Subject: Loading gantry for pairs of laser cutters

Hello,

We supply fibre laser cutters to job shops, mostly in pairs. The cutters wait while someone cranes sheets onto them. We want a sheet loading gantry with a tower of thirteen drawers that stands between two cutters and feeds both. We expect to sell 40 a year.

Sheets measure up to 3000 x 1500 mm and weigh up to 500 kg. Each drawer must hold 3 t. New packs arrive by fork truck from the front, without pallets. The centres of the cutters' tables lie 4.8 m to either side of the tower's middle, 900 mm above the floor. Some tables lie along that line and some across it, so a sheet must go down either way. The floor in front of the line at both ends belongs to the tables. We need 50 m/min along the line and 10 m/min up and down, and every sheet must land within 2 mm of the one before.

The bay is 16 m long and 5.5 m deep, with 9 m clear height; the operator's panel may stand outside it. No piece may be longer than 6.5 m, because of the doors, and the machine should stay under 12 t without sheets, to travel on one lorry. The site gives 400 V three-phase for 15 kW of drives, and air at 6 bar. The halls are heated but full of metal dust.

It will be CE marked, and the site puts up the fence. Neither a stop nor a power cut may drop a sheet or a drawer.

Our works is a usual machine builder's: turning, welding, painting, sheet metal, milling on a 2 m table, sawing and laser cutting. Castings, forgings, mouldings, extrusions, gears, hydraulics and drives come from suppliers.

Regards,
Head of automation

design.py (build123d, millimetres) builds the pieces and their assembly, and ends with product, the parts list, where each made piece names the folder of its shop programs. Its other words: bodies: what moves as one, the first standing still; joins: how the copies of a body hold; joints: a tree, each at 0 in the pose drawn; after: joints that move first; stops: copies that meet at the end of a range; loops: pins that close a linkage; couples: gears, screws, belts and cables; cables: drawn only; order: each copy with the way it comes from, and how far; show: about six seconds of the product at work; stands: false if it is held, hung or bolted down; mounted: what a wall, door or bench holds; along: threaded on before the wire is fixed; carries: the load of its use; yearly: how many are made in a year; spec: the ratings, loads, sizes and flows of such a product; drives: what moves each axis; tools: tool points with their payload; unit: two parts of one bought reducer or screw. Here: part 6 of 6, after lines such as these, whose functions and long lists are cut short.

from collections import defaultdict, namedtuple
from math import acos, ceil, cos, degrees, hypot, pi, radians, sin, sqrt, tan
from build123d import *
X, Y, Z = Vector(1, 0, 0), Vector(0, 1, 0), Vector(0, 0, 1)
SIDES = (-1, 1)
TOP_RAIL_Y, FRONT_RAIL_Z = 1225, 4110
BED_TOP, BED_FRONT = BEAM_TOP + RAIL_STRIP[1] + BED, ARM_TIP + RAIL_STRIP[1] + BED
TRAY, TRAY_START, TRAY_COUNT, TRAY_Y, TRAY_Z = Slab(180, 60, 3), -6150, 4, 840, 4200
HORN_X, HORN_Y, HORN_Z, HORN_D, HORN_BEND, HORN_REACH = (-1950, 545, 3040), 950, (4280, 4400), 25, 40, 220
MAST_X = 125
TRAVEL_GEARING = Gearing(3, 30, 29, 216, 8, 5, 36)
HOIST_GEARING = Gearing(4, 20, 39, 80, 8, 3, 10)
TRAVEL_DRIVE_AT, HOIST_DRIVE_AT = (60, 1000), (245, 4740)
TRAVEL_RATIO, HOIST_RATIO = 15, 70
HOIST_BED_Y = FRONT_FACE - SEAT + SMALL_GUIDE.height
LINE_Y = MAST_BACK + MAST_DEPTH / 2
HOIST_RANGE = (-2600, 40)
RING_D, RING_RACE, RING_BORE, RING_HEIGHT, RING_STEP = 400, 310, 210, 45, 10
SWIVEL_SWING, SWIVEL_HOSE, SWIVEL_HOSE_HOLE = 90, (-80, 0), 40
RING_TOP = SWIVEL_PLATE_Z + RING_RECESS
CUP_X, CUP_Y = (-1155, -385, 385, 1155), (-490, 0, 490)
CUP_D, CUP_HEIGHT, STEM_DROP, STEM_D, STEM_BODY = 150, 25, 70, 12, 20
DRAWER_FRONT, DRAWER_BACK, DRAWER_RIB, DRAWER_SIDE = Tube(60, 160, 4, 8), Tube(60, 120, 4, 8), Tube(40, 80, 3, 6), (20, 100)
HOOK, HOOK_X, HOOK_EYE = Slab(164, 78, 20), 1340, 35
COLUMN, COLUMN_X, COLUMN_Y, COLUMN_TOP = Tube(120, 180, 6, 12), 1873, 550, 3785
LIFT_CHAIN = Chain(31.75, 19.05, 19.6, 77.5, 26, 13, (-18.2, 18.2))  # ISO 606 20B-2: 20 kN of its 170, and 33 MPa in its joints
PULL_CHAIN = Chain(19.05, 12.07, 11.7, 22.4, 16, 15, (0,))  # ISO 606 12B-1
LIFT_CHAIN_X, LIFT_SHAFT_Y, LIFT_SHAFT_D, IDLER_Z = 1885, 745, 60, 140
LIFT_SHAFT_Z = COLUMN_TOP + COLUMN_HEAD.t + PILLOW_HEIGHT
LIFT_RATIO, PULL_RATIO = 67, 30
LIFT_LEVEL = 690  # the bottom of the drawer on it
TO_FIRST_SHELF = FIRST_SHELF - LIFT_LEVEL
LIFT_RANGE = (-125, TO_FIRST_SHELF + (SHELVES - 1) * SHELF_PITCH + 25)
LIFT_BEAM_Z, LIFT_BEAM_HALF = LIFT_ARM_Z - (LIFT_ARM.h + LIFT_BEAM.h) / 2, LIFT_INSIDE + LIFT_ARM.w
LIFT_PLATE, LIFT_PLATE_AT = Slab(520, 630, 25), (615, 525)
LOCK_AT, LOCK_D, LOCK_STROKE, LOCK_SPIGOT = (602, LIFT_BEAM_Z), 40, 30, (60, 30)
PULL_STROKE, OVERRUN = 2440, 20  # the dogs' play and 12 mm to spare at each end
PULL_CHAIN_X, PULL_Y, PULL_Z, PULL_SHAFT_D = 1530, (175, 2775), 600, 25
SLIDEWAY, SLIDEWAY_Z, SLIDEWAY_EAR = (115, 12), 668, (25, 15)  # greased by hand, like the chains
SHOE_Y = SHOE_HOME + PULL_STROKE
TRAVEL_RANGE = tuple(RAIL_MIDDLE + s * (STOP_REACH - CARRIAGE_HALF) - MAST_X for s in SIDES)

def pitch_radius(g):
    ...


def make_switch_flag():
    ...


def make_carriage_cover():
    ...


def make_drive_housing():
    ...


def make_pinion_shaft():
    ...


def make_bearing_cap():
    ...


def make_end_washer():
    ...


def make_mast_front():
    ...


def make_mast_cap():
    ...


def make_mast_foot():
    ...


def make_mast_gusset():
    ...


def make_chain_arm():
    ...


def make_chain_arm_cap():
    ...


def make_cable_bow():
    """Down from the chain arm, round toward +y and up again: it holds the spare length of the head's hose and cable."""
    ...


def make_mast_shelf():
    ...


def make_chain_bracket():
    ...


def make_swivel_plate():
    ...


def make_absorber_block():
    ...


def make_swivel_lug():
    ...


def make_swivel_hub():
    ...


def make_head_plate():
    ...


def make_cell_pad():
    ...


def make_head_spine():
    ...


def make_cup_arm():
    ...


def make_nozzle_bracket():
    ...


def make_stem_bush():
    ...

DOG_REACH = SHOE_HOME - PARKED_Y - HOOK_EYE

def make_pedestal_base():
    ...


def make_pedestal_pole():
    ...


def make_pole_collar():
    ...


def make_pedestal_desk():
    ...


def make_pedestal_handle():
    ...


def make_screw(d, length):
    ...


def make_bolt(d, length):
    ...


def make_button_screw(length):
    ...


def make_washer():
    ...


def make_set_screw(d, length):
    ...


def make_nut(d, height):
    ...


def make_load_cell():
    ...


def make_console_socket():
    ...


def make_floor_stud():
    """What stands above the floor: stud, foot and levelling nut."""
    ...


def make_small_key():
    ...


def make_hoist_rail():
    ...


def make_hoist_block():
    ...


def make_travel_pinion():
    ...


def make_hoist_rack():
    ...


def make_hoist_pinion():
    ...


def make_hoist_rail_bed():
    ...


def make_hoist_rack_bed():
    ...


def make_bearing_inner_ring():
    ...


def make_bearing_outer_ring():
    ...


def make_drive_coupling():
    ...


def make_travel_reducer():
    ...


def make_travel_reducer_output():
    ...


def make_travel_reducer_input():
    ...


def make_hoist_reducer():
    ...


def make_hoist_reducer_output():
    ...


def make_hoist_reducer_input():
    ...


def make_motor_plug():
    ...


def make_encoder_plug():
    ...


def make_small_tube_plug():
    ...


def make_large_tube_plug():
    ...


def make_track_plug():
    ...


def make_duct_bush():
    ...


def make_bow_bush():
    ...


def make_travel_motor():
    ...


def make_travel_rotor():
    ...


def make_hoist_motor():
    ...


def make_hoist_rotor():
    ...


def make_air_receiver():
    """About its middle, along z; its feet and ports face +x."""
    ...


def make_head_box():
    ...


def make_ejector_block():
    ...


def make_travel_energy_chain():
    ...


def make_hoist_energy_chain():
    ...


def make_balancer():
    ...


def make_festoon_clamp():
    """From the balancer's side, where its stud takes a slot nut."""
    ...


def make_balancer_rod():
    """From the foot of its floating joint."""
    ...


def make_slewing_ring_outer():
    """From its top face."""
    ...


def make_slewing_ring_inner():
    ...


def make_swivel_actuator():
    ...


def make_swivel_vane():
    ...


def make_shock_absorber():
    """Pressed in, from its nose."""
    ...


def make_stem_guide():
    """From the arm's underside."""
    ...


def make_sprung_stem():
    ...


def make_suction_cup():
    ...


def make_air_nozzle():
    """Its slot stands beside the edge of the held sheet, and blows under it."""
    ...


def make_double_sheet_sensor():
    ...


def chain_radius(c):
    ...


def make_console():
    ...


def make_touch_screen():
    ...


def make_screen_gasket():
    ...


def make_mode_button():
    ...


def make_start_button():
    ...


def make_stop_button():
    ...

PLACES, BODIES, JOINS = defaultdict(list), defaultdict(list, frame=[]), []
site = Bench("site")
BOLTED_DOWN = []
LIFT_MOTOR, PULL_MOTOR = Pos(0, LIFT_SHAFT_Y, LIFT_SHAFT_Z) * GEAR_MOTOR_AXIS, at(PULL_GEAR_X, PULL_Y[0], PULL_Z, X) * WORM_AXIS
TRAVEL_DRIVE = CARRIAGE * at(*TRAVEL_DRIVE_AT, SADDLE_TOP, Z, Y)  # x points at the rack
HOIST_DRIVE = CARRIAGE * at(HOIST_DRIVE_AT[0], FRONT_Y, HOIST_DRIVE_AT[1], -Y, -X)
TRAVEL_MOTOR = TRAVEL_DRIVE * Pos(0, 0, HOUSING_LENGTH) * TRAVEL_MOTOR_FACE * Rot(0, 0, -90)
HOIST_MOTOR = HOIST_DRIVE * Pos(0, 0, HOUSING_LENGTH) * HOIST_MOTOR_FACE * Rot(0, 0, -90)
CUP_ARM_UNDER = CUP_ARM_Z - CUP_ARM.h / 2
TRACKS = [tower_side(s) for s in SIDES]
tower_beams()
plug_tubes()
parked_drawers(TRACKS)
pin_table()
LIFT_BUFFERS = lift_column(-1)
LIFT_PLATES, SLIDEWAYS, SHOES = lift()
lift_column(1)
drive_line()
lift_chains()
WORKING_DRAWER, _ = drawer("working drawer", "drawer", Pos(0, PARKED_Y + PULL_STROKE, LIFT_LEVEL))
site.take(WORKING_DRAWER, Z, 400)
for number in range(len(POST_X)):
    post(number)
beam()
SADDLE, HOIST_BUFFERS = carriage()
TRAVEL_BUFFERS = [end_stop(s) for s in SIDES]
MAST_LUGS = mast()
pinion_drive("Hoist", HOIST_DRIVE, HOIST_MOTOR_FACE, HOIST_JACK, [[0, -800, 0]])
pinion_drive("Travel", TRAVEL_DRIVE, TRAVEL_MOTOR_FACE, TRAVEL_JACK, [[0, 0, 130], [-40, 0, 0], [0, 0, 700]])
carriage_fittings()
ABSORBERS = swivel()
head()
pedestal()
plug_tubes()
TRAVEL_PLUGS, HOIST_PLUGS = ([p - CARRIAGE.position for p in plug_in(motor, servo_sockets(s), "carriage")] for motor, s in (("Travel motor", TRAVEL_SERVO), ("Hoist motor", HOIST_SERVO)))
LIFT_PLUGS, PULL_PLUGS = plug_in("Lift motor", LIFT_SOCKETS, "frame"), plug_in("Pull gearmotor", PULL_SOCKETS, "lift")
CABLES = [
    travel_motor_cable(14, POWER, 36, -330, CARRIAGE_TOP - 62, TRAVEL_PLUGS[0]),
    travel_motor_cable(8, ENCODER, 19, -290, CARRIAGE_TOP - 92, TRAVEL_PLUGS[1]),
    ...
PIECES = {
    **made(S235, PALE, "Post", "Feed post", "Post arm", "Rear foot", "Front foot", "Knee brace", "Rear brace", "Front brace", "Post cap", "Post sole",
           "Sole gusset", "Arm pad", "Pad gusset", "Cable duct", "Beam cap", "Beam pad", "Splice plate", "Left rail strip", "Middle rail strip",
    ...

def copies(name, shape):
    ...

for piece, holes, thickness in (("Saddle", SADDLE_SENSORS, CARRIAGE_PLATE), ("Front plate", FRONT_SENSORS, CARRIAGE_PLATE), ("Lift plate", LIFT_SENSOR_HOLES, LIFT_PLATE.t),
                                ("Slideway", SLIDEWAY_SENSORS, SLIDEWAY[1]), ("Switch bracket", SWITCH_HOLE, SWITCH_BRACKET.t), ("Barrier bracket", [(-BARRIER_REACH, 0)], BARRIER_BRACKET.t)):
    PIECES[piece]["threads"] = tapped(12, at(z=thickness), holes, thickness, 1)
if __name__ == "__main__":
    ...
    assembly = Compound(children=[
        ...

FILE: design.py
        *copies("Mast front", make_mast_front()),  # Mast front
        *copies("Mast cap", make_mast_cap()),  # Mast cap
        *copies("Mast foot", make_mast_foot()),  # Mast foot
        *copies("Mast gusset", make_mast_gusset()),  # Mast gusset
        *copies("Switch flag", make_switch_flag()),  # Switch flag
        *copies("Mast shelf", make_mast_shelf()),  # Mast shelf
        *copies("Hoist rail bed", make_hoist_rail_bed()),  # Hoist rail bed
        *copies("Hoist rail", make_hoist_rail()),  # Hoist rail
        *copies("Hoist rack bed", make_hoist_rack_bed()),  # Hoist rack bed
        *copies("Hoist rack", make_hoist_rack()),  # Hoist rack
        *copies("Hoist block", make_hoist_block()),  # Hoist block
        *copies("Chain arm", make_chain_arm()),  # Chain arm
        *copies("Chain arm cap", make_chain_arm_cap()),  # Chain arm cap
        *copies("Cable bow", make_cable_bow()),  # Cable bow
        *copies("Drive housing", make_drive_housing()),  # Drive housing
        *copies("Bearing outer ring", make_bearing_outer_ring()),  # Bearing outer ring
        *copies("Bearing inner ring", make_bearing_inner_ring()),  # Bearing inner ring
        *copies("Bearing cap", make_bearing_cap()),  # Bearing cap
        *copies("Pinion shaft", make_pinion_shaft()),  # Pinion shaft
        *copies("Small key", make_small_key()),  # Small key
        *copies("Drive coupling", make_drive_coupling()),  # Drive coupling
        *copies("Hoist pinion", make_hoist_pinion()),  # Hoist pinion
        *copies("End washer", make_end_washer()),  # End washer
        *copies("Hoist reducer", make_hoist_reducer()),  # Hoist reducer
        *copies("Hoist reducer output", make_hoist_reducer_output()),  # Hoist reducer output
        *copies("Hoist reducer input", make_hoist_reducer_input()),  # Hoist reducer input
        *copies("Travel pinion", make_travel_pinion()),  # Travel pinion
        *copies("Travel reducer", make_travel_reducer()),  # Travel reducer
        *copies("Travel reducer output", make_travel_reducer_output()),  # Travel reducer output
        *copies("Travel reducer input", make_travel_reducer_input()),  # Travel reducer input
        *copies("Air receiver", make_air_receiver()),  # Air receiver
        *copies("Carriage cover", make_carriage_cover()),  # Carriage cover
        *copies("Travel motor", make_travel_motor()),  # Travel motor
        *copies("Travel rotor", make_travel_rotor()),  # Travel rotor
        *copies("Hoist motor", make_hoist_motor()),  # Hoist motor
        *copies("Hoist rotor", make_hoist_rotor()),  # Hoist rotor
        *copies("Balancer", make_balancer()),  # Balancer
        *copies("Balancer rod", make_balancer_rod()),  # Balancer rod
        *copies("Festoon clamp", make_festoon_clamp()),  # Festoon clamp
        *copies("Chain bracket", make_chain_bracket()),  # Chain bracket
        *copies("Travel energy chain", make_travel_energy_chain()),  # Travel energy chain
        *copies("Hoist energy chain", make_hoist_energy_chain()),  # Hoist energy chain
        *copies("Swivel plate", make_swivel_plate()),  # Swivel plate
        *copies("Absorber block", make_absorber_block()),  # Absorber block
        *copies("Shock absorber", make_shock_absorber()),  # Shock absorber
        *copies("Swivel actuator", make_swivel_actuator()),  # Swivel actuator
        *copies("Swivel vane", make_swivel_vane()),  # Swivel vane

        *copies("Slewing ring outer", make_slewing_ring_outer()),  # Slewing ring outer
        *copies("Slewing ring inner", make_slewing_ring_inner()),  # Slewing ring inner
        *copies("Cup arm", make_cup_arm()),  # Cup arm
        *copies("Head spine", make_head_spine()),  # Head spine
        *copies("Cell pad", make_cell_pad()),  # Cell pad
        *copies("Stem bush", make_stem_bush()),  # Stem bush
        *copies("Nozzle bracket", make_nozzle_bracket()),  # Nozzle bracket
        *copies("Load cell", make_load_cell()),  # Load cell
        *copies("Head plate", make_head_plate()),  # Head plate
        *copies("Swivel lug", make_swivel_lug()),  # Swivel lug
        *copies("Swivel hub", make_swivel_hub()),  # Swivel hub
        *copies("Ejector block", make_ejector_block()),  # Ejector block
        *copies("Head box", make_head_box()),  # Head box
        *copies("Stem guide", make_stem_guide()),  # Stem guide
        *copies("Sprung stem", make_sprung_stem()),  # Sprung stem
        *copies("Suction cup", make_suction_cup()),  # Suction cup
        *copies("Air nozzle", make_air_nozzle()),  # Air nozzle
        *copies("Double sheet sensor", make_double_sheet_sensor()),  # Double sheet sensor
        *copies("Floor stud", make_floor_stud()),  # Floor stud
        *copies("Pedestal base", make_pedestal_base()),  # Pedestal base
        *copies("Pole collar", make_pole_collar()),  # Pole collar
        *copies("Pedestal pole", make_pedestal_pole()),  # Pedestal pole
        *copies("Pedestal desk", make_pedestal_desk()),  # Pedestal desk
        *copies("Pedestal handle", make_pedestal_handle()),  # Pedestal handle
        *copies("Console socket", make_console_socket()),  # Console socket
        *copies("Console", make_console()),  # Console
        *copies("Screen gasket", make_screen_gasket()),  # Screen gasket
        *copies("Touch screen", make_touch_screen()),  # Touch screen
        *copies("Mode button", make_mode_button()),  # Mode button
        *copies("Start button", make_start_button()),  # Start button
        *copies("Stop button", make_stop_button()),  # Stop button
        *copies("Track plug", make_track_plug()),  # Track plug
        *copies("Small tube plug", make_small_tube_plug()),  # Small tube plug
        *copies("Large tube plug", make_large_tube_plug()),  # Large tube plug
        *copies("Duct bush", make_duct_bush()),  # Duct bush
        *copies("Bow bush", make_bow_bush()),  # Bow bush
        *copies("Motor plug", make_motor_plug()),  # Motor plug
        *copies("Encoder plug", make_encoder_plug()),  # Encoder plug
        *copies("Bolt M10x25", make_bolt(10, 25)),  # Bolt M10x25
        *copies("Bolt M10x40", make_bolt(10, 40)),  # Bolt M10x40
        *copies("Bolt M10x50", make_bolt(10, 50)),  # Bolt M10x50
        *copies("Bolt M12x25", make_bolt(12, 25)),  # Bolt M12x25
        *copies("Bolt M12x30", make_bolt(12, 30)),  # Bolt M12x30
        *copies("Bolt M12x35", make_bolt(12, 35)),  # Bolt M12x35
        *copies("Bolt M12x40", make_bolt(12, 40)),  # Bolt M12x40
        *copies("Bolt M16x30", make_bolt(16, 30)),  # Bolt M16x30
        *copies("Bolt M16x45", make_bolt(16, 45)),  # Bolt M16x45
        *copies("Bolt M16x65", make_bolt(16, 65)),  # Bolt M16x65
        *copies("Bolt M20x130", make_bolt(20, 130)),  # Bolt M20x130
        *copies("Bolt M20x50", make_bolt(20, 50)),  # Bolt M20x50
        *copies("Bolt M8x20", make_bolt(8, 20)),  # Bolt M8x20
        *copies("Bolt M8x25", make_bolt(8, 25)),  # Bolt M8x25
        *copies("Button screw M6x10", make_button_screw(10)),  # Button screw M6x10
        *copies("Button screw M6x12", make_button_screw(12)),  # Button screw M6x12
        *copies("Button screw M6x16", make_button_screw(16)),  # Button screw M6x16
        *copies("Nut M10", make_nut(10, 8.4)),  # Nut M10
        *copies("Nut M20", make_nut(20, 18)),  # Nut M20
        *copies("Screw M10x30", make_screw(10, 30)),  # Screw M10x30
        *copies("Screw M10x35", make_screw(10, 35)),  # Screw M10x35
        *copies("Screw M10x40", make_screw(10, 40)),  # Screw M10x40
        *copies("Screw M12x35", make_screw(12, 35)),  # Screw M12x35
        *copies("Screw M12x40", make_screw(12, 40)),  # Screw M12x40
        *copies("Screw M12x45", make_screw(12, 45)),  # Screw M12x45
        *copies("Screw M16x65", make_screw(16, 65)),  # Screw M16x65
        *copies("Screw M6x12", make_screw(6, 12)),  # Screw M6x12
        *copies("Screw M6x16", make_screw(6, 16)),  # Screw M6x16
        *copies("Screw M6x20", make_screw(6, 20)),  # Screw M6x20
        *copies("Screw M6x60", make_screw(6, 60)),  # Screw M6x60
        *copies("Screw M8x30", make_screw(8, 30)),  # Screw M8x30
        *copies("Screw M8x35", make_screw(8, 35)),  # Screw M8x35
        *copies("Screw M8x45", make_screw(8, 45)),  # Screw M8x45
        *copies("Screw M8x55", make_screw(8, 55)),  # Screw M8x55
        *copies("Set screw M10x10", make_set_screw(10, 10)),  # Set screw M10x10
        *copies("Set screw M10x16", make_set_screw(10, 16)),  # Set screw M10x16
        *copies("Set screw M6x6", make_set_screw(6, 6)),  # Set screw M6x6
        *copies("Thin nut M10", make_nut(10, 5)),  # Thin nut M10
        *copies("Thin nut M12", make_nut(12, 6)),  # Thin nut M12
        *copies("Thin nut M20", make_nut(20, 10)),  # Thin nut M20
        *copies("Thin nut M24", make_nut(24, 12)),  # Thin nut M24
        *copies("Washer M12", make_washer()),  # Washer M12
    ])


def hinge(name, base, place, axis):
    return {"name": name, "type": "hinge", "on": base, "moves": name, "at": list(place), "axis": list(axis)}


def slide(name, base, moves, place, axis, reach, **words):
    return {"name": name, "type": "slide", "on": base, "moves": moves, "at": list(place), "axis": list(axis), "range": list(reach), **words}


def per_degree(radius):
    return radians(radius)


LASER_TABLE = 4700
LOCKS = [f"lock {s:+}" for s in SIDES]
LOCKED = dict.fromkeys(LOCKS, LOCK_STROKE)
PULL_RANGE, DOCKED = (-PULL_STROKE - OVERRUN, OVERRUN), {"lift": TO_FIRST_SHELF, **LOCKED}

product = {
    "name": "Sheet loading gantry with drawer tower for two laser cutters",
    "yearly": 40,
    "pieces": PIECES,
    "bodies": dict(BODIES),
    "joins": JOINS,
    "joints": [
        slide("travel", "frame", "carriage", (MAST_X, TOP_RAIL_Y, BED_TOP), X, TRAVEL_RANGE),
        slide("hoist", "carriage", "mast", (MAST_X, HOIST_BED_Y, HOIST_DRIVE_AT[1]), Z, HOIST_RANGE),
        {"name": "swivel", "type": "hinge", "on": "mast", "moves": "head", "at": [MAST_X, LINE_Y, RING_TOP - RING_HEIGHT / 2], "axis": list(Z), "range": [0, SWIVEL_SWING],
         "after": {"travel": LASER_TABLE}},  # the sheet is turned clear of the tower
        slide("lift", "frame", "lift", (0, COLUMN_Y, LIFT_PLATE_AT[1]), Z, LIFT_RANGE),
        *[slide(name, "lift", name, (s * LIFT_BEAM_HALF, *LOCK_AT), s * X, (0, LOCK_STROKE), after={"lift": TO_FIRST_SHELF}) for s, name in zip(SIDES, LOCKS)],
        slide("pull", "lift", "puller", (0, SHOE_Y, SLIDEWAY_Z), Y, PULL_RANGE, after=DOCKED),
        slide("drawer", "lift", "drawer", (0, LINE_Y, LIFT_LEVEL), Y, PULL_RANGE, after=DOCKED, lifts_off=True),  # it rolls from the lift onto the tower's tracks
        hinge("travel pinion", "carriage", TRAVEL_DRIVE.position, Z),
        hinge("travel rotor", "carriage", TRAVEL_MOTOR.position, Z),
        hinge("hoist pinion", "carriage", HOIST_DRIVE.position, -Y),
        hinge("hoist rotor", "carriage", HOIST_MOTOR.position, Z),
        hinge("lift shaft", "frame", (0, LIFT_SHAFT_Y, LIFT_SHAFT_Z), X),
        hinge("lift rotor", "frame", LIFT_MOTOR.position, Y),
        hinge("pull shaft", "lift", (0, PULL_Y[0], PULL_Z), X),
        hinge("pull rotor", "lift", PULL_MOTOR.position, Z),
        *[hinge(f"lift idler {s:+}", "frame", (s * LIFT_CHAIN_X, LIFT_SHAFT_Y, IDLER_Z), X) for s in SIDES],
        *[hinge(f"pull idler {s:+}", "lift", (s * PULL_CHAIN_X, PULL_Y[1], PULL_Z), X) for s in SIDES],
        *[hinge(f"support roller {k}", "frame", (x, TRAY_Y, HORN_Z[1]), Y) for k, x in enumerate(HORN_X, 1)],
    ],
    "stops": [
        *[{"joint": "travel", "at": end, "between": [SADDLE, buffer_copy]} for end, buffer_copy in zip(TRAVEL_RANGE, TRAVEL_BUFFERS)],
        *[{"joint": "hoist", "at": end, "between": [lug, buffer_copy]} for end, lug, buffer_copy in zip(HOIST_RANGE[::-1], MAST_LUGS, HOIST_BUFFERS)],
        *[{"joint": "swivel", "at": end, "between": ["Swivel lug-1", absorber]} for end, absorber in zip((0, SWIVEL_SWING), ABSORBERS)],
        *[{"joint": "lift", "at": end, "between": [LIFT_PLATES[0], buffer_copy]} for end, buffer_copy in zip(LIFT_RANGE, LIFT_BUFFERS)],
        *[{"joint": name, "at": end, "between": [f"Lock bolt-{k}", f"Lock case-{k}"]} for k, name in enumerate(LOCKS, 1) for end in (0, LOCK_STROKE)],
        *[{"joint": "pull", "at": end, "between": [SHOES[0], SLIDEWAYS[0]]} for end in PULL_RANGE],
    ],
    # The bar's T-dogs stand in the drawer's hooks with 12 mm of play across and 8 along, so that they rise through the hooks of the parked drawers
    "loops": [{"between": ["drawer", "puller"], "at": [HOOK_X, SHOE_Y - DOG_REACH, LIFT_LEVEL + HOOK.t / 2], "axis": list(X), "type": "slot", "along": list(Z)}],
    "couples": [
        {"follows": "travel pinion", "drive": "travel", "ratio": 1 / per_degree(pitch_radius(TRAVEL_GEARING)), "between": ["Travel pinion-1", "Travel rack-3"], "unit": True},
        {"follows": "travel rotor", "drive": "travel pinion", "ratio": TRAVEL_RATIO, "between": ["Travel reducer input-1", "Travel reducer output-1"], "unit": True},
        {"follows": "hoist pinion", "drive": "hoist", "ratio": -1 / per_degree(pitch_radius(HOIST_GEARING)), "between": ["Hoist pinion-1", "Hoist rack-1"], "unit": True},
        {"follows": "hoist rotor", "drive": "hoist pinion", "ratio": HOIST_RATIO, "between": ["Hoist reducer input-1", "Hoist reducer output-1"], "unit": True},
        {"follows": "lift shaft", "drive": "lift", "ratio": 1 / per_degree(chain_radius(LIFT_CHAIN)), "between": ["Lift sprocket-1", "Chain anchor-1"], "belt": "Lift chain-1"},
        {"follows": "pull shaft", "drive": "pull", "ratio": -1 / per_degree(chain_radius(PULL_CHAIN)), "between": ["Pull sprocket-1", "Attachment link-1"], "belt": "Pull chain-1"},
        {"follows": "lift rotor", "drive": "lift shaft", "ratio": LIFT_RATIO, "between": ["Lift rotor-1", "Lift gear shaft-1"], "unit": True},
        {"follows": "pull rotor", "drive": "pull shaft", "ratio": PULL_RATIO, "between": ["Pull rotor-1", "Pull worm wheel-1"], "unit": True},
        *[{"follows": f"{which.lower()} idler {s:+}", "drive": f"{which.lower()} shaft", "between": [f"{which} idler-{k}", f"{which} sprocket-{k}"], "belt": f"{which} chain-{k}"}
          for which in ("Lift", "Pull") for k, s in enumerate(SIDES, 1)],
    ],
    # Each drive gives, and is asked with full load and speeding up: travel 2.0 and 1.4 kN; hoist 16 and 13.4 kN without the balancers;
    # swivel 350 and 230 N m; lift 45 and 39.5 kN; pull 5 and 4.7 kN out of the detent. The bolts move only while the chains carry the lift.
    "drives": [
        {"joint": "travel", "by": ["Travel motor-1", "Travel rotor-1"], "rated": 2000, "peak": 6000, "speed": 833, "brake": True},
        {"joint": "hoist", "by": ["Hoist motor-1", "Hoist rotor-1"], "rated": 16000, "peak": 30000, "speed": 167, "brake": True},
        {"joint": "swivel", "by": ["Swivel actuator-1", "Swivel vane-1"], "rated": 350, "peak": 400, "speed": 20},
        {"joint": "lift", "by": ["Lift motor-1", "Lift rotor-1"], "rated": 45000, "peak": 60000, "speed": 150, "brake": True},
        {"joint": "pull", "by": ["Pull gearmotor-1", "Pull rotor-1"], "rated": 5000, "peak": 8000, "speed": 200, "brake": True},
        *[{"joint": name, "by": [f"Lock case-{k}", f"Lock bolt-{k}"], "rated": 60, "peak": 150, "speed": 100} for k, name in enumerate(LOCKS, 1)],
    ],
    "tools": [{"on": "Head plate-1", "at": [MAST_X, LINE_Y, CUP_ARM_UNDER - STEM_DROP - CUP_HEIGHT], "payload_kg": 500},
              {"on": "Cross member-2", "at": [0, LINE_Y, LIFT_LEVEL + DRAWER_RIB.h], "payload_kg": 3000}],  # the pack lies in the drawer, which the lift carries
    "carries": [{"on": [f"Cup arm-{k + 1}" for k in range(len(CUP_X))], "newtons": 4900},
                {"on": [name for name in BODIES["drawer"] if name.startswith("Drawer rib")], "newtons": 29400}],
    "cables": CABLES,
    "order": site.steps,
    "show": [
        {"move": {"travel": -MAST_X, "hoist": -2400, "lift": TO_FIRST_SHELF}, "seconds": 1.1},
        {"move": {"hoist": 0, **LOCKED}, "seconds": 1.0},
        {"move": {"travel": LASER_TABLE}, "seconds": 1.3},
        {"move": {"swivel": SWIVEL_SWING, "pull": -PULL_STROKE}, "seconds": 1.0},
        {"move": {"swivel": 0, "pull": 0}, "seconds": 1.0},
        {"move": dict.fromkeys(LOCKS, 0), "seconds": 0.2},
        {"move": {"hoist": -2200, "lift": 1545}, "seconds": 1.1},
    ],
    "stands": False,
    "mounted": BOLTED_DOWN,
    "spec": {"grams": 9_800_000, "volts": 400, "watts": 15000},
}
